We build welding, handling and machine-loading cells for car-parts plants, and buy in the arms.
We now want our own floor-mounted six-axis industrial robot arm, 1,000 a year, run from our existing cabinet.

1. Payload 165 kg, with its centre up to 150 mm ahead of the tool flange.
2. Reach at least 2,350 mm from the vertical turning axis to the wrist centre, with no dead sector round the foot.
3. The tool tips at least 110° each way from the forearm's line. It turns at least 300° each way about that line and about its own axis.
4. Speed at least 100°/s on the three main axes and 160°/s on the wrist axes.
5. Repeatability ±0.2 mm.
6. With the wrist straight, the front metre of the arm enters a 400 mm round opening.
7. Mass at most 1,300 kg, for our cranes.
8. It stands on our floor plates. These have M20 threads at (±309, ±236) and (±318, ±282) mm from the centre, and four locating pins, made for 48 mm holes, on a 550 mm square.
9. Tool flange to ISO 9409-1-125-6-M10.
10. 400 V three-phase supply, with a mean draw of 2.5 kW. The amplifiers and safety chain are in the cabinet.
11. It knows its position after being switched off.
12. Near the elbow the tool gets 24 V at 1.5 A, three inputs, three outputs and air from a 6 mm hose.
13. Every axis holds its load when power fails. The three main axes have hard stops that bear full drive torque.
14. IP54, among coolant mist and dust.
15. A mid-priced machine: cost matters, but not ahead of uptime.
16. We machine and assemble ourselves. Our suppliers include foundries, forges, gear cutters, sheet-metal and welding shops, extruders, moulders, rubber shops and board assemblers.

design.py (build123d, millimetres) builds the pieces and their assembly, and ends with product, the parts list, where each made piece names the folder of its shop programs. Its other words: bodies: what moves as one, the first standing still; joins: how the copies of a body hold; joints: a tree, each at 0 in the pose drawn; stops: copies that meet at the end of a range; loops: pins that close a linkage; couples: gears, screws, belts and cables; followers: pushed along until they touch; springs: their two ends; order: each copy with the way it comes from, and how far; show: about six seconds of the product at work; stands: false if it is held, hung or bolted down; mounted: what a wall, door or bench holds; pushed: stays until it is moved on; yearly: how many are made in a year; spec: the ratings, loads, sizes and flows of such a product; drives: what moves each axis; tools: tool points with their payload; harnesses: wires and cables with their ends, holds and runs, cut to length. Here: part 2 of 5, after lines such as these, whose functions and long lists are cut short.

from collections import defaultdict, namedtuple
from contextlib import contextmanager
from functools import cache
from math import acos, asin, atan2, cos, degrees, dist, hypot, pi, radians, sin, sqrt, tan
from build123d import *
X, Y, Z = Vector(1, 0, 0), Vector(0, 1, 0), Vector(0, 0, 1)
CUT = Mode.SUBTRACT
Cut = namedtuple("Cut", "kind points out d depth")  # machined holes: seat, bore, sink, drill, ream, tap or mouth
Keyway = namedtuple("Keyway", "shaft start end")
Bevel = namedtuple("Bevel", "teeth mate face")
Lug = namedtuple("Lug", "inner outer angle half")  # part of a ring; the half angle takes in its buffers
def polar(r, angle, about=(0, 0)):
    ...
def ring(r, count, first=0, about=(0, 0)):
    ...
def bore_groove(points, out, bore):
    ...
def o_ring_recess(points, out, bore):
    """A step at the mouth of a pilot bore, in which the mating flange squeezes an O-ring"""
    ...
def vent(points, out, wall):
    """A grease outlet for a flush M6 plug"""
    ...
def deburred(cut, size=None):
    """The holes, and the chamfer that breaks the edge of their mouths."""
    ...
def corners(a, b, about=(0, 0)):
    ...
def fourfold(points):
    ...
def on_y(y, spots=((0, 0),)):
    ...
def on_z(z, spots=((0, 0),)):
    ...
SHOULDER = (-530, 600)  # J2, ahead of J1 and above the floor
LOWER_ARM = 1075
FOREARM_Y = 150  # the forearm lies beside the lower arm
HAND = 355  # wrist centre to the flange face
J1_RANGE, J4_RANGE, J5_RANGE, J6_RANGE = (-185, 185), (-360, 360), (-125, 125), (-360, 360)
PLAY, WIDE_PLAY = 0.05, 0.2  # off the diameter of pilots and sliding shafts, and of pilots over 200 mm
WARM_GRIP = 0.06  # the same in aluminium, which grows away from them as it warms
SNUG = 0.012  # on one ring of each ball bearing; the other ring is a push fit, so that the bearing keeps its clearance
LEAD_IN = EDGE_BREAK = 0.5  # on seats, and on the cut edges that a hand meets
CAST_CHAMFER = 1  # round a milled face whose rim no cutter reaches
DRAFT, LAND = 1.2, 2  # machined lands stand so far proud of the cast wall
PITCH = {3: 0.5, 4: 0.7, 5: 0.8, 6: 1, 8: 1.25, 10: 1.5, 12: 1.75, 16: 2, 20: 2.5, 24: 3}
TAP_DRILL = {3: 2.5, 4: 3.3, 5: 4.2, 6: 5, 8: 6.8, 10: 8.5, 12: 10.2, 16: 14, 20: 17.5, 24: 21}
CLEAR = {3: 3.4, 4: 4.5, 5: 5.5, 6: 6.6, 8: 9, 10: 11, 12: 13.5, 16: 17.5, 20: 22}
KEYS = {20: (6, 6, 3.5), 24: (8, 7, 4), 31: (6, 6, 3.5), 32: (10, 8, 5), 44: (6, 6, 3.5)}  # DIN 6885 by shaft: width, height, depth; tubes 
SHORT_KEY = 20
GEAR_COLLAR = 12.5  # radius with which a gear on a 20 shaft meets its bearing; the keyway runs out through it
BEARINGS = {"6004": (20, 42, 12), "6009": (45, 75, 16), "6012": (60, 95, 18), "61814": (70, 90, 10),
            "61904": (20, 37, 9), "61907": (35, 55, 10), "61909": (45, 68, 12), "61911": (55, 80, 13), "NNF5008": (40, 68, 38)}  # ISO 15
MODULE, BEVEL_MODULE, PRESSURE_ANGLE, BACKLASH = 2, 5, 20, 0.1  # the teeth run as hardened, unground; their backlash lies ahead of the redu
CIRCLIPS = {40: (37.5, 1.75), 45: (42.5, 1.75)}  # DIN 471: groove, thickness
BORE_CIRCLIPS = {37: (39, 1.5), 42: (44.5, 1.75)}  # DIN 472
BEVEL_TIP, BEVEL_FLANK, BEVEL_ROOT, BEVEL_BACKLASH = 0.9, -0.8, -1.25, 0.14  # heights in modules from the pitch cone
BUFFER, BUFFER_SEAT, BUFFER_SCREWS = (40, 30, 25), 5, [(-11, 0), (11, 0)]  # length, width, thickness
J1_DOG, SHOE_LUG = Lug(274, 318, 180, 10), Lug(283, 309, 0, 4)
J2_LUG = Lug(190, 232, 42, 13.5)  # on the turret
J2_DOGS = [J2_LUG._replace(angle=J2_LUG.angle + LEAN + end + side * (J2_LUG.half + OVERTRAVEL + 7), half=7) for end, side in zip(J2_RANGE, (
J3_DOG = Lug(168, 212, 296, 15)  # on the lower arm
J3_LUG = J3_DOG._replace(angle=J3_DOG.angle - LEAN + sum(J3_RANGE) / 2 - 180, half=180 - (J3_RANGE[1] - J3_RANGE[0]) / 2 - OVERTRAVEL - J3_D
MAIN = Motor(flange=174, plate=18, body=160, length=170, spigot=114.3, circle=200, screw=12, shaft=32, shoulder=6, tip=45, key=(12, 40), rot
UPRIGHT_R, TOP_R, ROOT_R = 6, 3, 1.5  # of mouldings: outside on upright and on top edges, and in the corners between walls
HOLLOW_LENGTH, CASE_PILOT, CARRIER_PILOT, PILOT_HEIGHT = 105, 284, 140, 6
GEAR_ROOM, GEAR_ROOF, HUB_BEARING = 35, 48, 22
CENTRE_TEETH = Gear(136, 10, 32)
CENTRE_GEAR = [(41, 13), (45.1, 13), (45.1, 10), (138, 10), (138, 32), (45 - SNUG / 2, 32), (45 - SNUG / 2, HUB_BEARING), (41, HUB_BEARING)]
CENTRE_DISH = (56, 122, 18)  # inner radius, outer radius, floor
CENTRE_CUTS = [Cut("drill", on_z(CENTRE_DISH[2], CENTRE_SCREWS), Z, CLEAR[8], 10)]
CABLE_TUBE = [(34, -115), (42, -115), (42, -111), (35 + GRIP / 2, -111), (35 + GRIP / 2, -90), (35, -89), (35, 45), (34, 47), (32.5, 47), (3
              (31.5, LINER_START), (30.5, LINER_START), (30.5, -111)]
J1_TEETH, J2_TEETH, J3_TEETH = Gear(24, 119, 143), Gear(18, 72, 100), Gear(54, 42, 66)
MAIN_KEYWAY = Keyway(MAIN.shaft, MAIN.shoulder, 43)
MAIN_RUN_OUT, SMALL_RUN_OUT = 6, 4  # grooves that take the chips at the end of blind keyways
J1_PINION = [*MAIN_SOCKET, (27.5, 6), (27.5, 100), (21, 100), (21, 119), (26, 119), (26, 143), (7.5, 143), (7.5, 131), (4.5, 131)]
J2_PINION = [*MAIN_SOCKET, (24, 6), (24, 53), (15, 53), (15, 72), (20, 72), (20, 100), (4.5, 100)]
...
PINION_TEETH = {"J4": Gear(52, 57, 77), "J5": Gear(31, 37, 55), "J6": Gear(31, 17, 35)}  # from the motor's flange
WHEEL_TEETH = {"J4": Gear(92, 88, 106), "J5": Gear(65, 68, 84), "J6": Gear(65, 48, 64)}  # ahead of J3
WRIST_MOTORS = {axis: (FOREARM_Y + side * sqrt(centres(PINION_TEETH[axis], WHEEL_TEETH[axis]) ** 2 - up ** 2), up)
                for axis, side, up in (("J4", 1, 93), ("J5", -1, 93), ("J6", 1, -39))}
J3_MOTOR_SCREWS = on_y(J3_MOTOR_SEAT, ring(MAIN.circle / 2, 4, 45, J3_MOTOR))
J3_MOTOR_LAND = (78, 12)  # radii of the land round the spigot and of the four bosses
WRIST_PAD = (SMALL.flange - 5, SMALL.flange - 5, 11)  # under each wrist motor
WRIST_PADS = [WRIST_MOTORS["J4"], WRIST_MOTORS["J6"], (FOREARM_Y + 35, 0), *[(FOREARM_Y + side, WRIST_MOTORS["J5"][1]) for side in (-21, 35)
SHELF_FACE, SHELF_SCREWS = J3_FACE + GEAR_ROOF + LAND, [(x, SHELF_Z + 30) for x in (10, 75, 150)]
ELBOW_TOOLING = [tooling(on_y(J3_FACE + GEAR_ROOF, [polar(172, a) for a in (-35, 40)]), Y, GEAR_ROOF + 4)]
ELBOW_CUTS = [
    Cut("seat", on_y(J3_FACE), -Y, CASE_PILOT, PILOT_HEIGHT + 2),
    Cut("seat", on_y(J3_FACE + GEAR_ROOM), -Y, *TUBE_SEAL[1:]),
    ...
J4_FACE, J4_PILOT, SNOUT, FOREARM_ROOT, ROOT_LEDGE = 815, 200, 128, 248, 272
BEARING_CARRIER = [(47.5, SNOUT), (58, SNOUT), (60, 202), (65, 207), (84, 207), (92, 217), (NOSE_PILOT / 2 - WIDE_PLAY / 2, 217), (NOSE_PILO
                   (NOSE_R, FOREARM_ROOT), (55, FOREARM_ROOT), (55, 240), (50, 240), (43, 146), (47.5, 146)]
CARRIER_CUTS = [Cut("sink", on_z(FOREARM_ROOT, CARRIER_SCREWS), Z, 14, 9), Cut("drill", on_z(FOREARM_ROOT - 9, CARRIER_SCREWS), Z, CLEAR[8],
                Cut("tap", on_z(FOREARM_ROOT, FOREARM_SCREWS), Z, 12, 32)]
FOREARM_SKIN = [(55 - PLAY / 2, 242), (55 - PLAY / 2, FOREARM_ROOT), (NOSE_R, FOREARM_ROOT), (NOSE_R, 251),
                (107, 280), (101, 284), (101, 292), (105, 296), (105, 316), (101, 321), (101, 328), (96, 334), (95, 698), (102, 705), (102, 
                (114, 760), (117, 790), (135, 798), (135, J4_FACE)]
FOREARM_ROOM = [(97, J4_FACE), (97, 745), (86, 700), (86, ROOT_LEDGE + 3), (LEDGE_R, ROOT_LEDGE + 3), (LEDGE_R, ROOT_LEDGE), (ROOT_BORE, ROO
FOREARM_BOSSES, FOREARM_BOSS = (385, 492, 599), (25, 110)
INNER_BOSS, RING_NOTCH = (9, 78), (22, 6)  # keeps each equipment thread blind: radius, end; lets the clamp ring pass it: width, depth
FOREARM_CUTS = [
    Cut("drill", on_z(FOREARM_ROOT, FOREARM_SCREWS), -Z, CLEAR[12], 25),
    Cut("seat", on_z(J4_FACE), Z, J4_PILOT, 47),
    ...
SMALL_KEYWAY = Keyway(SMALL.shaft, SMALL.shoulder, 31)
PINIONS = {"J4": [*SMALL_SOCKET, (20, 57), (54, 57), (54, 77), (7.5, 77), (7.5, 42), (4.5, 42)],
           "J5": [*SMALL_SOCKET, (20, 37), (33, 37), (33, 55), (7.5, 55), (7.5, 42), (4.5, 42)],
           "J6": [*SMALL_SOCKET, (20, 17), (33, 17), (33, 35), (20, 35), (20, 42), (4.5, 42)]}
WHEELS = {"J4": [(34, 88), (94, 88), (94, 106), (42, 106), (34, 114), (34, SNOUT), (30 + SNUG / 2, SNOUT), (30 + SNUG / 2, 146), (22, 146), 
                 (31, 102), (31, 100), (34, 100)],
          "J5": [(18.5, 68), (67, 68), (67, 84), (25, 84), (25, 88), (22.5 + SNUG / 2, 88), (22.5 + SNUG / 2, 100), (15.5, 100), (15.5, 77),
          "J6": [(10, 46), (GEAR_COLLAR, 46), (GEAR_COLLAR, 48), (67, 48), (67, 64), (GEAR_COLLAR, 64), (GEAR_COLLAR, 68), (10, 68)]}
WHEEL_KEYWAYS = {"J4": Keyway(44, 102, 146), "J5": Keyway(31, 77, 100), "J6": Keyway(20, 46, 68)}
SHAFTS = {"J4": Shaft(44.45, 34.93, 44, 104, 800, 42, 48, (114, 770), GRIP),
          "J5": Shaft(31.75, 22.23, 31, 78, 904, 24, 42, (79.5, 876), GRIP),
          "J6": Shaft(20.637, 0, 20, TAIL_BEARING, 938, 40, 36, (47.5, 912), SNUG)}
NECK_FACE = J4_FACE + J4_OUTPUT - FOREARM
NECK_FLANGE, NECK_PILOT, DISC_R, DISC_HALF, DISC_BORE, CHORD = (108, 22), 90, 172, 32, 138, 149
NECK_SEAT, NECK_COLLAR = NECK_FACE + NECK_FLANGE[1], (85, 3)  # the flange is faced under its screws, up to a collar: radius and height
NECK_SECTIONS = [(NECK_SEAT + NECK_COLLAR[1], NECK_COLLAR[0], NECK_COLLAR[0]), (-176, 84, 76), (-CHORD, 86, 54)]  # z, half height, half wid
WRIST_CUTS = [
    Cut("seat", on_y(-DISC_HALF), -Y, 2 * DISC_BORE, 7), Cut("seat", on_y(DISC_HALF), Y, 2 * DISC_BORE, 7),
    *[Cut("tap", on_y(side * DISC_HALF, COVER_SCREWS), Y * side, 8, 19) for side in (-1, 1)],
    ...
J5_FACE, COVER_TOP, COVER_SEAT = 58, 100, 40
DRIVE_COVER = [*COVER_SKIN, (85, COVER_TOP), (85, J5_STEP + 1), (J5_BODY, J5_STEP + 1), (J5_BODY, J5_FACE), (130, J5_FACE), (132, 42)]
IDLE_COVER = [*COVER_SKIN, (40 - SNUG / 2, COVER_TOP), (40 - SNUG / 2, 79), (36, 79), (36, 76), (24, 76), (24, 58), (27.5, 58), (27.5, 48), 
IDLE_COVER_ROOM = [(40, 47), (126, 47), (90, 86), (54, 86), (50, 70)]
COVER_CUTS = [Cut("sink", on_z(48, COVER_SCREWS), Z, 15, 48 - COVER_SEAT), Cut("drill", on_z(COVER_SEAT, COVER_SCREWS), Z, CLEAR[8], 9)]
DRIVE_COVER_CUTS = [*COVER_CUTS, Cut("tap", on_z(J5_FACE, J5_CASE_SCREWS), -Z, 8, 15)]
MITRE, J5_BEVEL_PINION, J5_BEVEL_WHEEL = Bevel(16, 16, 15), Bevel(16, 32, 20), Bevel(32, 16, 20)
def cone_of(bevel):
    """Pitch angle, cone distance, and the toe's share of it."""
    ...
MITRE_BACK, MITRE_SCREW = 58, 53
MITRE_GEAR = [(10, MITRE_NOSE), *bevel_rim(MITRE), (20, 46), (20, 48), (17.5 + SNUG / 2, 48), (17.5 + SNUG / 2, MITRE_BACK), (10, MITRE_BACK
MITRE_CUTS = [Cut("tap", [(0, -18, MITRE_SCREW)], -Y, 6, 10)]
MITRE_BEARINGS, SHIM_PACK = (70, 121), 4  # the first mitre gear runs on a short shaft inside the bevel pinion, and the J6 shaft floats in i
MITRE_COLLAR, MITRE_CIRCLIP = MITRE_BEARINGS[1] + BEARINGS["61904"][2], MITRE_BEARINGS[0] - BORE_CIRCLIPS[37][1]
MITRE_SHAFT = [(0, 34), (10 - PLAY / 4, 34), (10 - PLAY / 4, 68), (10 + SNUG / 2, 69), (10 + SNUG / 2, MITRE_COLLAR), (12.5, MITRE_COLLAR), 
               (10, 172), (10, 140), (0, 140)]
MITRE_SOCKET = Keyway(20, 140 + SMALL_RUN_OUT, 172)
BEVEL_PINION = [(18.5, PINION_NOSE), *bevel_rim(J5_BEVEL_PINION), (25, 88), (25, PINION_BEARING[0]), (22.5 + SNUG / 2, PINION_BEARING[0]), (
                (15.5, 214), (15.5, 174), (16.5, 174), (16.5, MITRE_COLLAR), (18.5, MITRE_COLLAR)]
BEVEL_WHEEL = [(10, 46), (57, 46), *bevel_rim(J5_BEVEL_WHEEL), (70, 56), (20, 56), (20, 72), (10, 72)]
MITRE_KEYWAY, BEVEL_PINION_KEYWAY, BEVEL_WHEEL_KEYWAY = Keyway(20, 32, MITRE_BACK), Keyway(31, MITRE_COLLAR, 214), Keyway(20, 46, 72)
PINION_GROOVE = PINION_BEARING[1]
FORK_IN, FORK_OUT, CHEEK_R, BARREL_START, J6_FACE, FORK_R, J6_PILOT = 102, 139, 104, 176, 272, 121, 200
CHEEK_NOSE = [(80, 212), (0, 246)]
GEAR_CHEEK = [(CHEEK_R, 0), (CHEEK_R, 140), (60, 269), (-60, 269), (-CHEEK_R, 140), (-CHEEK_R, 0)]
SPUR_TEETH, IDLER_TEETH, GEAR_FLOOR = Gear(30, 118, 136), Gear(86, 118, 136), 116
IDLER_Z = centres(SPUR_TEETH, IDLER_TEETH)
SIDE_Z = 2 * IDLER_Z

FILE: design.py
J5_OUTPUT_SCREWS = [polar(r, g + a) for g in range(45, 360, 90) for r, a in ((56, -16), (56, 0), (56, 16), (40, -11), (40, 11))]
J6_CASE_SCREWS, J6_OUTPUT_SCREWS = ring(112, 18), ring(68, 12, 15)
GEAR_COVER_SCREWS = [(side * x, z) for side in (-1, 1) for x, z in ((55, -68), (88, 35), (74, 190), (46, 255))]
SIDE_BEARING = MITRE_BACK + SHIM_PACK
OUTPUT_CAP_SEAT, OUTPUT_CAP_TOP, OUTPUT_POCKET = 122, 141, (24, 64.5, 8)
SLEEVE_PILOT, SLEEVE_FLANGE, SLEEVE_SEAT, IDLER_SEAT = 56, 88, 112, 25
SLEEVE_SCREWS = ring(38, 6, 90)[1:]  # none under the idler
CROSS_BEARING = GEAR_FLOOR - BEARINGS["6004"][2]
CROSS_CIRCLIP = CROSS_BEARING - BORE_CIRCLIPS[42][1]
FORK_CUTS = [
    *deburred(Cut("bore", on_y(-FORK_OUT), -Y, 172, 4)), Cut("bore", on_y(4 - FORK_OUT), -Y, 135, FORK_OUT - 4 - OUTPUT_CAP_SEAT),
    Cut("seat", on_y(-OUTPUT_CAP_SEAT), -Y, 56, 21), Cut("drill", on_y(-OUTPUT_CAP_SEAT, J5_OUTPUT_SCREWS), -Y, CLEAR[8], 21),
    Cut("bore", on_y(FORK_OUT, [(0, IDLER_Z)]), Y, 182, FORK_OUT - GEAR_FLOOR), Cut("bore", on_y(FORK_OUT, [(0, SIDE_Z)]), Y, 67, FORK_OUT - GEAR_FLOOR),
    Cut("bore", on_y(FORK_OUT), Y, SLEEVE_FLANGE + 2, FORK_OUT - SLEEVE_SEAT), Cut("seat", on_y(SLEEVE_SEAT), Y, SLEEVE_PILOT, 11),
    o_ring_recess(on_y(SLEEVE_SEAT), Y, SLEEVE_PILOT), Cut("tap", on_y(SLEEVE_SEAT, SLEEVE_SCREWS), Y, 5, 12),
    Cut("ream", on_y(GEAR_FLOOR, [(0, IDLER_Z)]), Y, IDLER_SEAT, 15),
    Cut("seat", on_y(GEAR_FLOOR, [(0, SIDE_Z)]), Y, BEARINGS["6004"][1], 54), Cut("bore", on_y(SIDE_BEARING, [(0, SIDE_Z)]), Y, 36, 4),
    bore_groove(on_y(SIDE_BEARING + BEARINGS["6004"][2] + BORE_CIRCLIPS[42][1] + 0.1, [(0, SIDE_Z)]), Y, BEARINGS["6004"][1]),
    Cut("tap", on_y(FORK_OUT, GEAR_COVER_SCREWS), Y, 6, 13),
    Cut("seat", on_z(J6_FACE), Z, J6_PILOT, 7), Cut("tap", on_z(J6_FACE, J6_CASE_SCREWS), Z, 8, 21),
]
FORK_VENT = vent([(-FORK_R, 0, J6_FACE - 34)], -X, 26)
OUTPUT_CAP = [(0, 97), (28 - PLAY / 2, 97), (28 - PLAY / 2, OUTPUT_CAP_SEAT), (67, OUTPUT_CAP_SEAT), (67, OUTPUT_CAP_TOP), (13, OUTPUT_CAP_TOP), (13, 133), (0, 133)]
OUTPUT_CAP_CUTS = [Cut("drill", on_z(OUTPUT_CAP_TOP - OUTPUT_POCKET[2], J5_OUTPUT_SCREWS), Z, CLEAR[8], 12)]
SLEEVE = [(21, 79), (27.5, 79), (27.5, FORK_IN), ((SLEEVE_PILOT - PLAY) / 2, FORK_IN + 1), ((SLEEVE_PILOT - PLAY) / 2, SLEEVE_SEAT), (SLEEVE_FLANGE / 2, SLEEVE_SEAT),
          (SLEEVE_FLANGE / 2, GEAR_FLOOR), (26, GEAR_FLOOR), (24, 117.2), (18, 117.2), (18, GEAR_FLOOR), (21, GEAR_FLOOR)]  # its lip and a circlip locate the cross shaft
SLEEVE_CUTS = [Cut("drill", on_z(GEAR_FLOOR, SLEEVE_SCREWS), Z, CLEAR[5], 5)]
SLEEVE_SEAL = (55, 80, 8)
CROSS_SHAFT = [(0, 34), (10 - PLAY / 4, 34), (10 - PLAY / 4, 60), (10 + SNUG / 2, 61), (10 + SNUG / 2, 74), (12.5, 74), (12.5, CROSS_BEARING),
               (10 + SNUG / 2, CROSS_BEARING), (10 + SNUG / 2, 138), (0, 138)]
CROSS_KEYS = (36, 116.5)
SPUR_GEAR = [(10 - SNUG / 2, GEAR_FLOOR), (GEAR_COLLAR, GEAR_FLOOR), (GEAR_COLLAR, 118), (32, 118), (32, 136), (10 - SNUG / 2, 136)]
SPUR_KEYWAY = Keyway(20, GEAR_FLOOR, 136)
IDLER = [(21 - SNUG / 2, 118), (88, 118), (88, 136), (18, 136), (18, 130), (21 - SNUG / 2, 130)]
IDLER_SHANK = IDLER_SEAT + WARM_GRIP
IDLER_PIN = [(0, 103), (IDLER_SHANK / 2, 103), (IDLER_SHANK / 2, GEAR_FLOOR), (15, GEAR_FLOOR), (15, 117), (12.5, 118), (10, 118), (10, 129.5), (0, 129.5)]
IDLER_PIN_CUTS, IDLER_WASHER = [Cut("tap", on_z(IDLER_PIN[-1][1]), Z, 6, 12)], (6.4, 25, 1.5)
END_WASHER = (6.6, 28, 4)  # holds the gear on the input of the J5 and of the J6 reducer
FORK_GREASE = [(0, IDLER_Z - 50), (0, IDLER_Z + 50)]
J6_OUTPUT = 59
TOOL_FLANGE = [(0, J6_FACE + J6_OUTPUT), (88, J6_FACE + J6_OUTPUT), (88, 322), (99, 322), (99, HAND - 15), (80, HAND - 15), (80, HAND),
               (40, HAND), (40, HAND - 8), (0, HAND - 8)]  # wide behind, where it shields the reducer's seal
TOOL_FLANGE_CUTS = [
    *deburred(Cut("tap", on_z(HAND, ring(62.5, 6, 30)), Z, 10, 15)), Cut("ream", on_z(HAND, [(62.5, 0)]), Z, 10, 12),
    *deburred(Cut("sink", on_z(HAND, J6_OUTPUT_SCREWS), Z, 14, 9)), Cut("drill", on_z(HAND - 9, J6_OUTPUT_SCREWS), Z, CLEAR[8], 16),
]


# ================================================================ sketches and features
def frame(origin, z, x=None):
    z = Vector(z)
    return Plane(origin=origin, z_dir=z, x_dir=x if x is not None else (Z if abs(z.X) > 1e-6 and abs(z.Z) < 1e-6 else X)).location


def outline(points, radius=0):
    """A closed outline; a third number is the radius of the arc that ends at that point."""
    with BuildSketch() as sketch:
        with BuildLine():
            for a, b in zip(points, [*points[1:], points[0]]):
                if len(b) == 3:
                    RadiusArc(a[:2], b[:2], -b[2])
                else:
                    Line(a[:2], b)
        make_face()
        if radius:
            fillet(sketch.vertices(), radius)
    return sketch.sketch


def discs(r, spots=((0, 0),)):
    with BuildSketch() as sketch:
        with Locations(*spots):
            Circle(r)
    return sketch.sketch


def oblongs(width, height, radius, spots=((0, 0),)):
    with BuildSketch() as sketch:
        with Locations(*spots):
            if 2 * radius >= min(width, height):
                SlotOverall(max(width, height), min(width, height), rotation=90 * (height > width))
            elif radius:
                RectangleRounded(width, height, radius)
            else:
                Rectangle(width, height)
    return sketch.sketch


def stop_arc(width, half, r=STOP_R):
    """A slot that follows the path of the J1 stop."""
    with BuildSketch() as sketch:
        SlotArc(Edge.make_three_point_arc(*[polar(r, SHOE_LUG.angle + side * half) for side in (-1, 0, 1)]), width)
    return sketch.sketch


def lug_plan(lug, buffered=False, radius=0):
    """Part of a ring with radial flanks, which are set back where it carries buffers."""
    outer, inner = (lug.half - degrees(asin(buffered * BUFFER[2] / r)) for r in (lug.outer, lug.inner))
    return outline([polar(lug.outer, lug.angle - outer), (*polar(lug.outer, lug.angle + outer), lug.outer),
                    polar(lug.inner, lug.angle + inner), (*polar(lug.inner, lug.angle - inner), -lug.inner)], radius)


def flats(across, sides):
    with BuildSketch() as sketch:
        RegularPolygon(across / 2, sides, major_radius=False, rotation=180 / sides)
    return sketch.sketch


def sectors(radii, spokes, spoke, radius, about=(0, 0)):
    """A ring parted by spokes of even width, with round corners."""
    with BuildSketch() as sketch:
        Circle(radii[1])
        Circle(radii[0], mode=CUT)
        for angle in spokes:
            Rectangle(2 * radii[1], spoke, rotation=angle, align=(Align.MIN, Align.CENTER), mode=CUT)
        fillet([v for v in sketch.vertices() if abs(v.Y) > 1e-6], radius)
    return Pos(*about) * sketch.sketch


def pad_x(sketch, start, end, mode=Mode.ADD):
    extrude(Plane.YZ.offset(start) * sketch, abs(end - start), dir=X * (1 if end > start else -1), mode=mode)


def pad_y(sketch, start, end, mode=Mode.ADD):
    extrude(Plane.XZ.offset(-start) * sketch, abs(end - start), dir=Y * (1 if end > start else -1), mode=mode)


def pad_z(sketch, start, end, mode=Mode.ADD):
    extrude(Plane.XY.offset(start) * sketch, abs(end - start), dir=Z * (1 if end > start else -1), mode=mode)


def drafted(sketch, start, end, mode=Mode.ADD):
    """Rises along z and narrows by the foundry's draft."""
    for face in sketch.faces():
        extrude(Plane.XY.offset(start) * (face if face.normal_at().Z > 0 else -face), end - start, taper=DRAFT, mode=mode)


def eased(profile, edge=LEAD_IN):
    """A turned section with a chamfer on each square outer corner, except at drilled holes."""
    sense = sum(a[0] * b[1] - b[0] * a[1] for a, b in zip(profile, [*profile[1:], profile[0]]))
    points = []
    for a, b, c in zip([profile[-1], *profile], profile, [*profile[1:], profile[0]]):
        into, onward = Vector(b[:2]) - Vector(a[:2]), Vector(c[:2]) - Vector(b[:2])
        square = abs(into.dot(onward)) < 1e-6 and abs(into.X * into.Y) < 1e-6
        if edge and b[0] > 9 and square and into.cross(onward).Z * sense > 0 and min(into.length, onward.length) > 2.5 * edge:
            points += [tuple(Vector(b) - into.normalized() * edge)[:2], tuple(Vector(b) + onward.normalized() * edge)[:2]]
        else:
            points.append(b)
    return points


def turn(profile, edge=LEAD_IN, at=Location(), mode=Mode.ADD):
    """Revolves a section of (radius, z) points."""
    revolve(at * (Plane.XZ * outline(eased(profile, edge))), Axis.Z.located(at), mode=mode)


def tube(inner, outer, start, end):
    return [(inner, start), (outer, start), (outer, end), (inner, end)]


def drilled_depth(cut):
    """How deep the drill's full diameter goes."""
    return cut.depth + (2 * PITCH[cut.d] if cut.kind == "tap" else 1 if cut.kind == "ream" else 0)


def hole_section(cut):
    r, deep = cut.d / 2, drilled_depth(cut)
    if cut.kind in ("bore", "sink"):
        return tube(0, r, -deep, 0)
    if cut.kind == "mouth":
        return [(0, -2 * deep), (r - deep, -2 * deep), (r + deep, 0), (0, 0)]
    mouth = [(r, -LEAD_IN), (r + LEAD_IN, 0), (0, 0)] if cut.kind in ("seat", "ream") else [(r, 0), (0, 0)]
    if cut.kind == "seat":
        return [(0, -deep), (r, -deep), *mouth]
    core = TAP_DRILL[cut.d] / 2 if cut.kind == "tap" else r
    step = [(core, -cut.depth), (r, -cut.depth)] if cut.kind == "tap" else []
    return [(0, -deep - core * tan(radians(31 if cut.kind == "drill" else 20))), (core, -deep), *step, *mouth]


def machine(cuts):
    """Bores, drills and taps the piece that is being built."""
    tools = [(Solid.revolve(Face(Wire.make_polygon([(r, 0, z) for r, z in hole_section(cut)])), 360, Axis.Z), cut) for cut in cuts]
    if tools:
        add([frame(point, cut.out) * tool for tool, cut in tools for point in cut.points], mode=CUT)


def level(part, out, point):
    """The flat faces that look that way and lie in the plane of that point."""
    return [face for face in part.faces().filter_by(GeomType.PLANE) if face.normal_at().dot(out) > 0.9999 and abs((face.center() - Vector(point)).dot(out)) < 1e-3]


def rims(faces):
    return [edge for face in faces for edge in face.outer_wire().edges()]


def involute(base, r):
    angle = acos(min(base / r, 1))
    return tan(angle) - angle


def gear_outline(teeth, backlash=BACKLASH, tip=1.1, root=1.25):
    """Involute teeth, the first on +x."""
    pitch = MODULE * teeth / 2
    base, low, high = pitch * cos(radians(PRESSURE_ANGLE)), pitch - root * MODULE, pitch + tip * MODULE
    radii = [max(base, low), pitch, high]
    half = [degrees((pi * MODULE / 2 - backlash) / (2 * pitch) + involute(base, pitch) - involute(base, r)) for r in radii]
    edges = []
    for k in range(teeth):
        middle, step = 360 * k / teeth, 360 / teeth
        for side in (-1, 1):
            edges.append(Edge.make_three_point_arc(*[polar(r, middle + side * h) for r, h in zip(radii, half)]))
            if base > low:
                edges.append(Edge.make_line(polar(low, middle + side * half[0]), polar(base, middle + side * half[0])))
        edges.append(Edge.make_line(polar(high, middle - half[2]), polar(high, middle + half[2])))
        edges.append(Edge.make_line(polar(low, middle + half[0]), polar(low, middle + step - half[0])))
    return Face(Wire(edges))


def hob(gear):
    rim = Wire.make_circle(MODULE * (gear.teeth / 2 + 3))
    pad_z(Face(rim, [gear_outline(gear.teeth).outer_wire()]), gear.start, gear.end, CUT)


def bevel_gap(bevel, share):
    """Seven points round the tooth gap on +x, at that share of the cone distance: flank, root and flank are arcs through them."""
    angle, reach, _ = cone_of(bevel)
    pitch = reach * tan(angle)
    base, along = pitch * cos(radians(PRESSURE_ANGLE)), Vector(sin(angle), 0, cos(angle))
    points = []
    for side, height in ((-1, 1.2), (-1, 0.1), (-1, BEVEL_FLANK), (0, BEVEL_ROOT), (1, BEVEL_FLANK), (1, 0.1), (1, 1.2)):
        r = pitch + height * BEVEL_MODULE
        half = (pi * BEVEL_MODULE / 2 + BEVEL_BACKLASH) / (2 * pitch) - involute(base, pitch) + involute(base, r)
        ray = Vector(*polar(r * cos(angle), degrees(side * half / cos(angle))), reach / cos(angle) - r * sin(angle))
        points.append(ray * (share * reach / ray.dot(along)))
    return points


def cut_bevel(bevel):
    sections = [Wire([*[Edge.make_three_point_arc(*p[k:k + 3]) for k in (0, 2, 4)], Edge.make_line(p[6], p[0])])
                for p in (bevel_gap(bevel, cone_of(bevel)[2] - 0.05), bevel_gap(bevel, 1.03))]
    gap = Solid.make_loft(sections, ruled=True)
    with PolarLocations(0, bevel.teeth):
        add(gap, mode=CUT)


def keyway_top(shaft):
    _, height, depth = KEYS[shaft]
    return shaft / 2 - depth + height + 0.3


def broach(way):
    pad_z(outline(tube(0, keyway_top(way.shaft), -KEYS[way.shaft][0] / 2, KEYS[way.shaft][0] / 2)), way.start, way.end, CUT)


def run_out(way, width):
    """The groove behind a blind keyway; a negative width lays it before the keyway's start."""
    edge = way.end if width > 0 else way.start
    return tube(0, round(hypot(keyway_top(way.shaft), KEYS[way.shaft][0] / 2) + 0.2, 1), *sorted((edge, edge + width)))


def key_seat(shaft, start, length=SHORT_KEY):
    width, _, depth = KEYS[shaft]
    pad_x(oblongs(width, length, width, [(0, start + length / 2)]), shaft / 2 - depth, shaft, CUT)


def circlip_groove(shaft, start):
    return tube(CIRCLIPS[shaft][0] / 2, shaft, start, start + CIRCLIPS[shaft][1] + 0.1)


def mitre_groove():
    return tube(0, BORE_CIRCLIPS[37][0] / 2, MITRE_CIRCLIP - 0.1, MITRE_BEARINGS[0])


def sleeve_groove():
    return tube(0, BORE_CIRCLIPS[42][0] / 2, CROSS_CIRCLIP - 0.1, CROSS_BEARING)


def folded(points, thick):
    """The section of a bent sheet, from the corners of its middle line."""
    with BuildSketch() as sketch:
        with BuildLine() as line:
            FilletPolyline(*points, radius=BEND_R + thick / 2)
        trace(line.line, line_width=thick)
    return sketch.sketch


GEAR_CAVITY = [(0, -5), (139, -5), (139, 7), (142, 9), (141, GEAR_ROOM), (42, GEAR_ROOM), (42, GEAR_ROOF), (0, GEAR_ROOF)]


# ================================================================ castings
def base_plan(inset=0):
    side, notch, end = BASE_HALF - inset, BASE_NOTCH - inset, BASE_NOTCH_END - inset * tan(radians(22.5))
    return fourfold([(side, notch), (end, notch), (notch, end), (notch, side)])


def keeper_plan(grow=0):
    return stop_arc(KEEPER_WIDTH + 2 * grow, STOP_SHOE[1] + STOP_TRAVEL, KEEPER_R)


@cache
def base_casting():
    with BuildPart() as part:
        drafted(outline(base_plan(), 5), 0, BASE_TOP)
        for side in (-1, 1):
            pad_x(outline([(side * (LEDGE_Y - 4), BASE_TOP), (side * LEDGE_Y, BASE_LEDGE), (side * BASE_HALF, BASE_LEDGE), (side * BASE_HALF, BASE_TOP)]), -BASE_HALF, BASE_HALF, CUT)
        drafted(outline(fourfold([(BASE_HALF, BASE_HALF - BASE_CORNER), (BASE_HALF - BASE_CORNER, BASE_HALF)])), 0, BASE_FOOT)
        turn([(0, BASE_TOP), (BASE_BOSS + 3, BASE_TOP), (BASE_BOSS, BASE_TOP + 3), (BASE_BOSS - 1, BASE_BOSS_TOP - 3), (BASE_BOSS - 4, BASE_BOSS_TOP), (0, BASE_BOSS_TOP)])
        drafted(outline(base_plan(BASE_WALL), 8), 0, BASE_CEILING, CUT)  # hollow below
        turn([(0, WELL_BOTTOM), (BASE_WELL + 6, WELL_BOTTOM), (BASE_WELL + 12, WELL_BOTTOM + 6), (BASE_WELL + BASE_WALL, BASE_CEILING), (0, BASE_CEILING)])
        for spot in BASE_EYES:  # bosses under the lifting threads
            turn([(0, EYE_BOSS_END), (17, EYE_BOSS_END), (20, BASE_CEILING), (0, BASE_CEILING)], at=Pos(*spot))
        turn([(0, WELL_BOTTOM), (CARRIER_PILOT / 2 - 4, WELL_BOTTOM), (CARRIER_PILOT / 2 - 3, J1_SEAT), (J1_SEAT_R, J1_SEAT), (J1_SEAT_R + 4, J1_SEAT - 4),
              (BASE_WELL - 6, J1_SEAT - 4), (BASE_WELL - 2, J1_SEAT), (BASE_WELL, BASE_BOSS_TOP), (0, BASE_BOSS_TOP)], mode=CUT)
        for spot in on_z(BASE_FOOT, LOCATORS):
            turn(LOCATOR_CONE, at=Pos(spot), mode=CUT)
        pad_z(keeper_plan(), STOP_BOSS, BASE_TOP)
        drafted(keeper_plan(), BASE_TOP, STOP_PAD)
        pad_z(oblongs(60, 60, 0, corners(LEDGE_STEP[0] + 30, LEDGE_Y + 30)), BASE_LEDGE - LEDGE_STEP[1], BASE_LEDGE, CUT)
        pad_y(outline([(-BASE_HALF, BASE_FOOT), *[(FRONT_RECESS[1] - BASE_HALF + z * tan(radians(DRAFT)), z) for z in (BASE_FOOT, BASE_TOP)], (-BASE_HALF, BASE_TOP)]),
              -FRONT_RECESS[0], FRONT_RECESS[0], CUT)
        pad_x(oblongs(30, 112, 4, [(y, 93) for y in FRONT_PADS]), FRONT_PAD_X, FRONT_PAD_X + 10)
        pad_x(oblongs(*PANEL, 8, [(0, PANEL_Z)]), PANEL_X - 10, PANEL_X)
        pad_x(oblongs(*PANEL_OPENING, 8, [(0, PANEL_Z)]), PANEL_X - 24, PANEL_X, CUT)
    return part.part


def stop_pocket():
    return stop_arc(STOP_SHOE[0] + SHOE_PLAY, STOP_SHOE[1] + STOP_TRAVEL)


def make_base():
    with BuildPart() as part:
        add(base_casting())
        pad_z(stop_pocket(), STOP_PAD - STOP_POCKET, STOP_PAD, CUT)
        chamfer([edge for face in level(part.part, -Z, (0, 0, 0)) + level(part.part, X, (PANEL_X, 0, 0)) for edge in face.edges()], EDGE_BREAK)
        machine(BASE_TOOLING + ANCHOR_HOLES + BASE_CUTS + SOLE_MOUTHS + WELL_MOUTHS)
    return part.part


def round_top(points, radius):
    with BuildSketch() as sketch:
        add(outline(points))
        fillet([v for v in sketch.vertices() if v.Y > PIVOT[1]], radius)
    return sketch.sketch


def web_rim():
    """Strips along the front and the rear edge of the shoulder's webs; the core leaves by a gap at the rear foot."""
    front_foot, rear_foot, top, _, chin = map(Vector, J2_WEB)
    strips = [(chin, front_foot, WEB_RIM), (top, rear_foot + (top - rear_foot) / 4, -WEB_RIM)]
    return Sketch() + [outline([tuple(p)[:2] for p in (a, b, b + X * width, a + X * width)]) for a, b, width in strips]


@cache
def turret_casting():
    shoulder = frame((SHOULDER[0], 0, SHOULDER[1]), Y)
    with BuildPart() as part:
        pad_z(outline(DECK), DECK_BOTTOM, DECK_TOP)
        for pocket in DECK_POCKETS:
            pad_z(outline(pocket, 12) - discs(SKIRT[1][0]), DECK_BOTTOM, DECK_TOP - DECK_WEB, CUT)
        turn(SKIRT, 0)
        for drain in DRAINS:
            turn(tube(0, *DRAIN_BOSS, 0), 0, frame(drain.points[0], drain.out))
        for keel in KEELS:
            pad_y(outline(KEEL), *keel)
        pad_y(outline(KEEL_FLOOR), KEELS[0][1], KEELS[-1][0])
        pad_z(lug_plan(J1_DOG_ROOT), *J1_DOG_Z[1:])
        pad_z(lug_plan(J1_DOG, buffered=True), *J1_DOG_Z[:2])
        turn(TURRET_WELL, 0, mode=CUT)
        pad_z(outline(tube(*CLEVIS_TROUGH[:4])), CLEVIS_TROUGH[4], DECK_TOP, CUT)
        # pedestal of the J1 motor
        pad_z(discs(PEDESTAL_R, [J1_MOTOR]), WELL_FLOOR, J1_MOTOR_SEAT)
        pad_z(discs(19, [HIDDEN_SCREW, polar(TURRET_CIRCLE + 6, J1_MOTOR_ANGLE + 8)]), WELL_FLOOR, J1_MOTOR_SEAT)
        pad_z(oblongs(MAIN.flange + 2, MAIN.flange + 2, 14, [J1_MOTOR]), J1_MOTOR_SEAT - 22, J1_MOTOR_SEAT)
        turn(GEAR_CAVITY, 0, Pos(0, 0, J1_FACE), CUT)
        pad_z(discs(30, [J1_MOTOR]), J1_FACE + PILOT_HEIGHT, J1_NEEDLE_Z, CUT)  # the pinion's room is closed below, so that the O-ring runs inside the bolts
        # cheeks that carry the balancer
        pad_y(round_top(NEAR_CHEEK, 48), *CHEEK_Y)
        pad_y(round_top(CHEEK_PANEL, 36), CHEEK_Y[0], CHEEK_Y[0] + PANEL_DEPTH, CUT)
        pad_y(round_top(CHEEK_PANEL, 36), CHEEK_Y[1], CHEEK_Y[1] - 16, CUT)
        pad_y(round_top(FAR_CHEEK, 40), BALANCER_Y + CHEEK_IN + 3, BALANCER_Y + CHEEK_OUT - 3)
        for side in (-1, 1):
            pad_y(discs(CHEEK_BOSS, [PIVOT]), BALANCER_Y + side * CHEEK_IN, BALANCER_Y + side * CHEEK_OUT)
        chamfer(rims(level(part.part, -Y, Y * (BALANCER_Y - CHEEK_OUT))), CAST_CHAMFER)
        # shoulder housing on two webs
        for web in J2_WEBS:
            pad_y(outline(J2_WEB) - discs(172, [SHOULDER]), *web)
        pad_y(web_rim() - discs(172, [SHOULDER]), J2_WEBS[0][1], J2_WEBS[1][0])
        for x, top in BUTTRESSES:
            pad_x(outline([(J2_WEBS[1][0], DECK_TOP), (BUTTRESS_FOOT, DECK_TOP), (J2_WEBS[1][1] + BUTTRESS_THICK, top), (J2_WEBS[1][0], top)]), x, x + BUTTRESS_THICK)
        turn(J2_HOUSING, 0, shoulder)
        pad_y(Pos(*SHOULDER) * lug_plan(J2_LUG, buffered=True), *J2_LUG_Y)
        pad_y(Pos(*SHOULDER) * lug_plan(J2_LUG._replace(inner=J2_FLANGE_R + 2), buffered=True), J2_WEBS[0][0], J2_LUG_Y[1])
    return part.part


def make_turret():
    with BuildPart() as part:
        add(turret_casting())
        for out, at in ((-Z, Z * J1_FACE), (Z, Z * J1_MOTOR_SEAT), (Y, Y * (BALANCER_Y + CHEEK_OUT))):
            chamfer(rims(level(part.part, out, at)), EDGE_BREAK)
        machine(TURRET_TOOLING + TURRET_CUTS)
    return part.part


def arm_outline(inset):
    r, head = ARM_R - inset, (0, LOWER_ARM)
    with BuildSketch() as sketch:
        with BuildLine():
            ThreePointArc(polar(r, 177), (0, -r), polar(r, 13))
            Spline(polar(r, 13), *[(x - inset, z) for x, z in ARM_BACK], polar(r, -17, head), tangents=[polar(1, 103), polar(1, 73)])
            ThreePointArc(polar(r, -17, head), (0, LOWER_ARM + r), polar(r, 183, head))
            Spline(polar(r, 183, head), *[(x + inset, z) for x, z in ARM_FRONT], polar(r, 177), tangents=[polar(1, 273), polar(1, 267)])
        make_face()
    return sketch.sketch


@cache
def arm_skin():
    with BuildPart() as part:
        loft([Plane.XZ.offset(-y) * arm_outline(inset) for y, inset in ARM_SECTIONS], ruled=True)
        for spot in ARM_PADS:
            loft([Plane.XZ.offset(-ARM_OUT + rise) * oblongs(ARM_PAD[1] + grow, ARM_PAD[0] + grow, ARM_PAD[1], [spot]) for rise, grow in ((0, 4), (ARM_PAD[2], 0))])
    return part.part


def dog_root(dog):
    r, half = DOG_ROOT
    return outline([polar(r, dog.angle - half), polar(dog.outer, dog.angle - dog.half), (*polar(dog.outer, dog.angle + dog.half), dog.outer), polar(r, dog.angle + half)])


@cache
def arm_casting():
    heads = [(0, z) for z in BOLT_GROUPS]
    under_dogs = [Pos(*head) * lug_plan(Lug(CUP_R, dog.outer + 4, dog.angle + 20, 30)) for head, dog in zip(heads, (J2_DOGS[1], J3_DOG))]
    with BuildPart() as part:
        add(arm_skin())
        # lugs for the balancer's pin and for the stops
        pad_y(outline([(130, -70), polar(LUG_R, -75, (CRANK, 0)), (*polar(LUG_R, 75, (CRANK, 0)), LUG_R), (130, 70)]), BALANCER_Y - LUG_HALF, BALANCER_Y + LUG_HALF)
        pad_y(dog_root(J2_DOGS[0]), BALANCER_Y - LUG_HALF, ARM_IN)
        for dog in J2_DOGS:
            pad_y(lug_plan(dog), ARM_IN - 5, J2_DOG_TIP)
        pad_y(Pos(*heads[1]) * lug_plan(J3_DOG, buffered=True), ARM_IN - 5, J3_DOG_TIP)
        # the hollow shank, left solid under the dogs, and its core holes
        pad_y(arm_outline(ARM_WALL + 2) - discs(CUP_R + ARM_WALL, heads) - under_dogs, ARM_OUT + ARM_WALL, ARM_IN - ARM_WALL, CUT)
        pad_y(discs(CORE_HOLE_D / 2, CORE_HOLES), ARM_IN - ARM_WALL, ARM_IN, CUT)
        for z, groups in BOLT_GROUPS.items():
            spokes = [g + 60 for g in groups]
            pad_y(discs(CUP_R, [(0, z)]), CUP_FLOOR, ARM_IN, CUT)
            pad_y(sectors(PILLAR, spokes, 68, 8, (0, z)), CUP_FLOOR, ARM_SEAT)
            for angle in groups:
                pad_y(Pos(0, z) * Rot(0, 0, angle) * oblongs(32, 20, 0, [(134, 0)]), CUP_FLOOR, ARM_SEAT - 8)
            pad_y(sectors(POCKET, spokes, SPOKE, 8, (0, z)), ARM_OUT, POCKET_FLOOR, CUT)
            pad_y(discs(HUB_RECESS[0], [(0, z)]), ARM_OUT, ARM_OUT + HUB_RECESS[1], CUT)
        add(cable_window(), mode=CUT)
    return part.part

def cable_window(inset=0):
    width, height, radius = CABLE_WINDOW
    with BuildPart() as part:
        extrude(Plane(Vector(0, CABLE_WINDOW_Y, LOWER_ARM) + WINDOW_WAY * 130, WINDOW_WAY.cross(Y), WINDOW_WAY) * oblongs(width - 2 * inset, height - 2 * inset, radius - inset), 40)
    return part.part


def make_lower_arm():
    with BuildPart() as part:
        add(arm_casting())
        pad_z(oblongs(*GATE_PAD, 0, [(0, ARM_PARTING)]), 6 - ARM_R, -1 - ARM_R)
        chamfer(rims(level(part.part, -Y, Y * (ARM_OUT - ARM_PAD[2]))), EDGE_BREAK)
        machine(ARM_TOOLING + ARM_CUTS)
    return part.part


def gearbox_side(inset):
    """The part of the drum that lies ahead of the motor wall."""
    wall = GEAR_WALL if inset else CAST_WALL
    with BuildSketch() as sketch:
        Circle(DRUM_R - DRUM_STEP[1] - inset)
        add(outline([(wall, DRUM_R), (-DRUM_R, DRUM_R), (-DRUM_R, -DRUM_R), (wall - 28, -DRUM_R), (wall - 28, -95 + inset), (wall, -95 + inset)]), mode=Mode.INTERSECT)
    return sketch.sketch


@cache
def elbow_casting():
    axis, roof, far = [(FOREARM_Y, 0)], J3_FACE + GEAR_ROOF, [WRIST_MOTORS["J4"]]
    with BuildPart() as part:
        turn([(0, J3_FACE), (DRUM_R - DRUM_STEP[1], J3_FACE), (DRUM_R - DRUM_STEP[1], roof), (0, roof)], 0, frame((0, 0, 0), Y))
        pad_y(gearbox_side(0), roof, DRUM_END)
        # the brow: a hood over the wrist motors, which starts with a step
        brow = (discs(DRUM_R) - discs(DRUM_R - 16)) & outline([(0, 0), polar(2 * DRUM_R, 48), (0, 2 * DRUM_R), polar(2 * DRUM_R, DRUM_STEP[0])])
        pad_y(brow, J3_FACE + 5, roof)
        pad_y(brow & outline(tube(-DRUM_R, HOOD_END, 0, DRUM_R + 1)), roof, DRUM_END)
        pad_x(discs(NOSE_R, axis), -NOSE_FACE, -130)
        pad_x(oblongs(*WRIST_PAD, WRIST_PADS[:2]), GEAR_WALL - 9, CAST_WALL)
        pad_x(oblongs(*WRIST_PAD, WRIST_PADS), CAST_WALL, MOTOR_WALL)
        pad_x(discs(68, far), -120, GEAR_WALL - 1)
        pad_y(discs(68, [J3_MOTOR]), J3_FACE, J3_MOTOR_SEAT)
        pad_y(oblongs(MAIN.flange + 2, MAIN.flange + 2, 14, [J3_MOTOR]), J3_MOTOR_SEAT - 22, J3_MOTOR_SEAT - LAND)
        pad_y(discs(J3_MOTOR_LAND[0], [J3_MOTOR]) + discs(J3_MOTOR_LAND[1], [p[::2] for p in J3_MOTOR_SCREWS]), J3_MOTOR_SEAT - LAND, J3_MOTOR_SEAT)
        pad_y(discs(10, SHELF_SCREWS), roof, SHELF_FACE)
        # gear rooms
        pad_y(gearbox_side(DRUM_WALL), roof, DRUM_END - DRUM_WALL, CUT)
        pad_x(discs(NOSE_ROOM, axis), -NOSE_FACE, -80, CUT)
        pad_x(discs(58.5, far), -111, GEAR_WALL, CUT)
        turn(GEAR_CAVITY, 0, frame((0, J3_FACE, 0), Y), CUT)
    return part.part


def elbow_lug():
    with BuildPart() as part:
        pad_y(lug_plan(J3_LUG), J3_LUG_TIP, J3_FACE + GEAR_ROOF - 10)
    return part.part


def make_elbow_housing():
    with BuildPart() as part:
        add(elbow_casting())
        for out, at in ((-Y, Y * J3_FACE), (-X, X * -NOSE_FACE)):
            chamfer(rims(level(part.part, out, at)), EDGE_BREAK)
        add(elbow_lug())
        machine(ELBOW_TOOLING + ELBOW_CUTS)
    return part.part


def forearm_bosses():
    with BuildPart() as part:
        for z in FOREARM_BOSSES:
            turn([(0, INNER_BOSS[1]), INNER_BOSS, (INNER_BOSS[0] + 1, 88), (FOREARM_BOSS[0] + 1, 88), FOREARM_BOSS, (0, FOREARM_BOSS[1])], 0, frame((0, 0, z), X))
    return part.part


def make_forearm():
    with BuildPart() as part:
        turn(FOREARM_SKIN + FOREARM_ROOM, 0)
        for out, z in ((-Z, FOREARM_SKIN[0][1]), (-Z, FOREARM_ROOT), (Z, J4_FACE)):
            chamfer(rims(level(part.part, out, Z * z)), EDGE_BREAK)
        add(forearm_bosses())
        machine(FOREARM_CUTS)
    return part.part


@cache
def wrist_casting():
    with BuildPart() as part:
        pad_z(discs(NECK_FLANGE[0]), NECK_FACE, NECK_SEAT)
        chamfer(rims(level(part.part, Z, Z * NECK_SEAT)), CAST_CHAMFER)
        pad_z(discs(NECK_COLLAR[0]), NECK_SEAT, NECK_SEAT + NECK_COLLAR[1])
        for z, high, wide in NECK_SECTIONS:
            with BuildSketch(Plane.XY.offset(z)):
                Ellipse(high, wide)
        loft()
        pad_y(discs(DISC_R), -DISC_HALF, DISC_HALF)
        pad_y(discs(DISC_BORE - 3), -DISC_HALF, DISC_HALF, CUT)
    return part.part


def make_wrist_body():
    with BuildPart() as part:
        add(wrist_casting())
        machine(WRIST_CUTS)
    return part.part


def neck_relief(grow=0):
    """Where the wrist's neck lies at both ends of the J5 range."""
    return [Rot(0, tilt, 0) * Solid.make_cylinder(115 + grow, 150, Plane.XY.offset(-330 + grow)) for tilt in J5_RANGE]


@cache
def fork_casting():
    (side, nose), tip = CHEEK_NOSE
    with BuildSketch() as cheek:
        with BuildLine():
            ThreePointArc(polar(CHEEK_R, 174), (0, -CHEEK_R), polar(CHEEK_R, 6))
            Line(polar(CHEEK_R, 6), (side, nose))
            ThreePointArc((side, nose), tip, (-side, nose))
            Line((-side, nose), polar(CHEEK_R, 174))
        make_face()
        fillet(cheek.vertices().group_by(Axis.Y)[-1], 25)
    ahead = outline(tube(-CHEEK_R, CHEEK_R, BARREL_START, J6_FACE))
    with BuildPart() as part:
        pad_y(cheek.sketch, -FORK_OUT, -FORK_IN)
        chamfer(part.faces().sort_by(Axis.Y)[0].edges(), 6)
        pad_y(gear_cheek(), FORK_IN, FORK_OUT)
        pad_y(cheek.sketch & ahead, -FORK_IN, -60)
        pad_y(gear_cheek() & ahead, 60, FORK_IN)
        pad_z(discs(FORK_R), BARREL_START, J6_FACE)
        add(neck_relief(), mode=CUT)  # scallops that let J5 reach 125 degrees
        add(Solid.make_cylinder(J6_PILOT / 2 - 3, J6_FACE, Plane.XY.offset(BARREL_START + 9)).cut(*neck_relief(9)), mode=CUT)
        pad_y(discs(31, [(0, SIDE_Z)]), 59, FORK_IN)
    return part.part


def gear_cheek():
    with BuildSketch() as sketch:
        add(outline(GEAR_CHEEK))
        fillet([v for v in sketch.vertices() if v.Y > 0], 20)
        Circle(CHEEK_R)
    return sketch.sketch


def make_wrist_fork():
    with BuildPart() as part:
        add(fork_casting())
        machine(FORK_CUTS + FORK_VENT)
    return part.part


def cover_flat():
    """The covers are cut back where the neck joins the wrist body."""
    return outline(tube(-DISC_R, DISC_R, -DISC_R - 5, 1 - CHORD))


def make_drive_cover():
    with BuildPart() as part:
        turn(DRIVE_COVER)
        pad_z(cover_flat(), 0, COVER_TOP, CUT)
        machine(DRIVE_COVER_CUTS)
    return part.part


def make_idle_cover():
    with BuildPart() as part:
        turn(IDLE_COVER)
        turn(IDLE_COVER_ROOM, 0, mode=CUT)
        pad_z(cover_flat(), 0, COVER_TOP, CUT)
        machine(COVER_CUTS)
    return part.part


def trunnion_bosses():
    with BuildPart() as part:
        for side in (-1, 1):
            turn([(0, BARREL_BORE + 1), (TRUNNION_BOSS + 2, BARREL_BORE + 1), (TRUNNION_BOSS, TRUNNION_FACE), (0, TRUNNION_FACE)], 0, frame((0, 0, 0), Y * side))
    return part.part


def make_balancer_barrel():
    with BuildPart() as part:
        turn(BARREL)
        add(trunnion_bosses())
        machine(BARREL_CUTS)
    return part.part


@cache
def clevis_casting():
    with BuildPart() as part:
        pad_y(outline([(26, 110), (26, 225), (-26, 225), (-26, 110), (-CLEVIS_R, 0), (0, -CLEVIS_R, CLEVIS_R), (CLEVIS_R, 0, CLEVIS_R)]), -CLEVIS_HALF, CLEVIS_HALF)
        for side in (-1, 1):
            pad_x(outline([(side * CLEVIS_HALF, 85), (side * 22, 125), (side * 22, 230), (side * CLEVIS_HALF, 230)]), -CLEVIS_R, CLEVIS_R, CUT)
        pad_x(oblongs(2 * CLEVIS_GAP, 2 * CLEVIS_THROAT, 10), -CLEVIS_R, CLEVIS_R, CUT)
        turn(CLEVIS_COLLAR, 0)
    return part.part


def make_rod_clevis():
    with BuildPart() as part:
        add(clevis_casting())
        machine(CLEVIS_CUTS)
    return part.part


# ================================================================ turned pieces and gears
def turned(profile, cuts=(), teeth=None, keyway=None, edge=LEAD_IN):
    with BuildPart() as part:
        turn(profile, edge)
        if isinstance(teeth, Bevel):
            cut_bevel(teeth)
        elif teeth:
            hob(teeth)
        if keyway:
            broach(keyway)
        machine(cuts)
    return part.part


def motor_pinion(profile, teeth, keyway, groove):
    with BuildPart() as part:
        turn(profile)
        turn(run_out(keyway, groove), 0, mode=CUT)
        hob(teeth)
        broach(keyway)
    return part.part


def make_centre_gear():
    with BuildPart() as part:
        turn(CENTRE_GEAR)
        turn(tube(*CENTRE_DISH, CENTRE_TEETH.end), 0, mode=CUT)
        machine(CENTRE_CUTS)
        hob(CENTRE_TEETH)
    return part.part


def make_cable_tube():
    return turned(CABLE_TUBE)


def make_j1_pinion():
    return motor_pinion(J1_PINION, J1_TEETH, MAIN_KEYWAY, MAIN_RUN_OUT)


def make_j2_pinion():
    return motor_pinion(J2_PINION, J2_TEETH, MAIN_KEYWAY, MAIN_RUN_OUT)


def make_j3_pinion():
    return motor_pinion(J3_PINION, J3_TEETH, MAIN_KEYWAY, MAIN_RUN_OUT)


def make_j4_pinion():
    return motor_pinion(PINIONS["J4"], PINION_TEETH["J4"], SMALL_KEYWAY, SMALL_RUN_OUT)


def make_j5_pinion():
    return motor_pinion(PINIONS["J5"], PINION_TEETH["J5"], SMALL_KEYWAY, SMALL_RUN_OUT)


def make_j6_pinion():
    return motor_pinion(PINIONS["J6"], PINION_TEETH["J6"], SMALL_KEYWAY, SMALL_RUN_OUT)


def make_j4_wheel():
    return turned(WHEELS["J4"], teeth=WHEEL_TEETH["J4"], keyway=WHEEL_KEYWAYS["J4"])


def make_j5_wheel():
    return turned(WHEELS["J5"], teeth=WHEEL_TEETH["J5"], keyway=WHEEL_KEYWAYS["J5"])


def make_j6_wheel():
    return turned(WHEELS["J6"], teeth=WHEEL_TEETH["J6"], keyway=WHEEL_KEYWAYS["J6"])


def make_mitre_gear():
    return turned(MITRE_GEAR, MITRE_CUTS, MITRE, MITRE_KEYWAY)


def make_bevel_wheel():
    return turned(BEVEL_WHEEL, teeth=J5_BEVEL_WHEEL, keyway=BEVEL_WHEEL_KEYWAY)


def make_spur_gear():
    return turned(SPUR_GEAR, teeth=SPUR_TEETH, keyway=SPUR_KEYWAY)


def make_idler_gear():
    return turned(IDLER, teeth=IDLER_TEETH)


def make_idler_pin():
    return turned(IDLER_PIN, IDLER_PIN_CUTS)


def make_fork_sleeve():
    with BuildPart() as part:
        turn(SLEEVE)
        turn(sleeve_groove(), 0, mode=CUT)
        machine(SLEEVE_CUTS)
    return part.part


def make_tool_flange():
    return turned(TOOL_FLANGE, TOOL_FLANGE_CUTS)


def make_front_plate():
    return turned(FRONT_PLATE, FRONT_PLATE_CUTS)


def make_balancer_rod():
    return turned(tube(0, (ROD_D - PLAY) / 2, 0, ROD_LENGTH), ROD_CUTS, edge=SHAFT_LEAD_IN)


def make_balancer_bell():
    return turned(BELL, BELL_CUTS)


def circles(part, points):
    """The edges that those corners of a turned section leave."""
    return [edge for edge in part.edges().filter_by(GeomType.CIRCLE) if any(dist((edge.radius, edge.arc_center.Z), p) < 1e-3 for p in points)]


def end_cover_skin():
    with BuildPart() as part:
        turn(END_COVER, 0)
        fillet(circles(part, END_COVER[3:4]), ROOT_R)
        fillet(circles(part, END_COVER[4:6]), TOP_R + END_COVER_FLANGE)
    return part.part


def make_end_cover():
    with BuildPart() as part:
        add(end_cover_skin())
        turn(END_COVER_ROOM, 0, mode=CUT)
        fillet(circles(part, END_COVER_ROOM[1:4]), TOP_R)
        pad_z(discs(COVER_SLEEVE[1] / 2 + 0.4, END_COVER_SCREWS), 0, END_COVER_FLANGE, CUT)
        pad_z(discs(3, [BREATHER]), 0, END_COVER_TOP, CUT)  # lets the barrel breathe
    return part.part


def make_bearing_carrier():
    return turned(BEARING_CARRIER, CARRIER_CUTS)


def make_spring_disc():
    return turned(SPRING_DISC)


def coil_spring(spring):
    return turned(tube(spring.outer / 2 - spring.wire, spring.outer / 2, 0, SPRING_FITTED - 2 * spring.step), edge=0)


def make_outer_spring():
    return coil_spring(OUTER_SPRING)


def make_middle_spring():
    return coil_spring(MIDDLE_SPRING)


def make_inner_spring():
    return coil_spring(INNER_SPRING)


def make_trunnion_pin():
    return turned(TRUNNION, TRUNNION_CUTS)


def make_bevel_pinion():
    with BuildPart() as part:
        turn(BEVEL_PINION)
        turn(circlip_groove(45, PINION_GROOVE), 0, mode=CUT)
        turn(mitre_groove(), 0, mode=CUT)
        cut_bevel(J5_BEVEL_PINION)
        broach(BEVEL_PINION_KEYWAY)
    return part.part


def make_mitre_shaft():
    with BuildPart() as part:
        turn(MITRE_SHAFT)
        turn(run_out(MITRE_SOCKET, -SMALL_RUN_OUT), 0, mode=CUT)
        broach(MITRE_SOCKET)
        key_seat(20, CROSS_KEYS[0])
    return part.part


def make_crank_pin():
    with BuildPart() as part:
        turn(CRANK_PIN_PROFILE)
        turn(circlip_groove(40, CRANK_GROOVE), 0, mode=CUT)
    return part.part


def make_cross_shaft():
    with BuildPart() as part:
        turn(CROSS_SHAFT)
        for start in CROSS_KEYS:
            key_seat(20, start)
    return part.part


def drive_shaft(shaft):
    """Drawn stock, ground at the rear for its wheel's press fit and at the front to slide in."""
    rear, front = shaft.start + shaft.rear, shaft.end - shaft.front
    tight, easy = (shaft.d + shaft.grip) / 2, shaft.d / 2 - PLAY / 4
    with BuildPart() as part:
        turn([(shaft.bore / 2, shaft.start), (tight - SHAFT_LEAD_IN, shaft.start), (tight, shaft.start + SHAFT_LEAD_IN), (tight, rear), (shaft.stock / 2, rear), (shaft.stock / 2, front),
              (easy, front), (easy, shaft.end - SHAFT_LEAD_IN), (easy - SHAFT_LEAD_IN, shaft.end), (shaft.bore / 2, shaft.end)], 0)
        for start in shaft.keys:
            key_seat(shaft.d, start)
    return part.part


def make_j4_shaft():
    return drive_shaft(SHAFTS["J4"])


def make_j5_shaft():
    return drive_shaft(SHAFTS["J5"])


def make_j6_shaft():
    return drive_shaft(SHAFTS["J6"])


def output_pockets():
    with BuildSketch() as sketch:
        for angle in range(45, 360, 90):
            add(outline([polar(OUTPUT_POCKET[0], angle - 25), polar(OUTPUT_POCKET[1], angle - 26), (*polar(OUTPUT_POCKET[1], angle + 26), OUTPUT_POCKET[1]), polar(OUTPUT_POCKET[0], angle + 25)], 5))
    return sketch.sketch


def make_output_cap():
    with BuildPart() as part:
        turn(OUTPUT_CAP)
        pad_z(output_pockets(), OUTPUT_CAP_TOP - OUTPUT_POCKET[2], OUTPUT_CAP_TOP, CUT)
        chamfer(part.edges(Select.LAST).group_by(Axis.Z)[-1], EDGE_BREAK)
        machine(OUTPUT_CAP_CUTS)
    return part.part


def make_stop_shoe():
    with BuildPart() as part:
        pad_z(stop_arc(*STOP_SHOE), 0, SHOE_THICK)
        pad_z(stop_lug(), SHOE_THICK, SHOE_HEIGHT)
    return part.part


def stop_lug():
    return lug_plan(SHOE_LUG, radius=2)


# ================================================================ sheet metal, mouldings and boards
def plate(sketch, thick, *openings):
    with BuildPart() as part:
        pad_z(sketch, 0, thick)
        for opening in openings:
            pad_z(opening, 0, thick, CUT)
    return part.part


def deburred_plate(sketch, thick, *openings):
    with BuildPart() as part:
        pad_z(sketch, 0, thick)
        chamfer(part.faces().filter_by(Axis.Z).edges(), EDGE_BREAK)
        for opening in openings:
            pad_z(opening, 0, thick, CUT)
    return part.part


RING_THICK = 9.53


def shoulder_ring_plan():
    return discs(J2_HOUSING_R) - discs(NECK_R - 1.5)
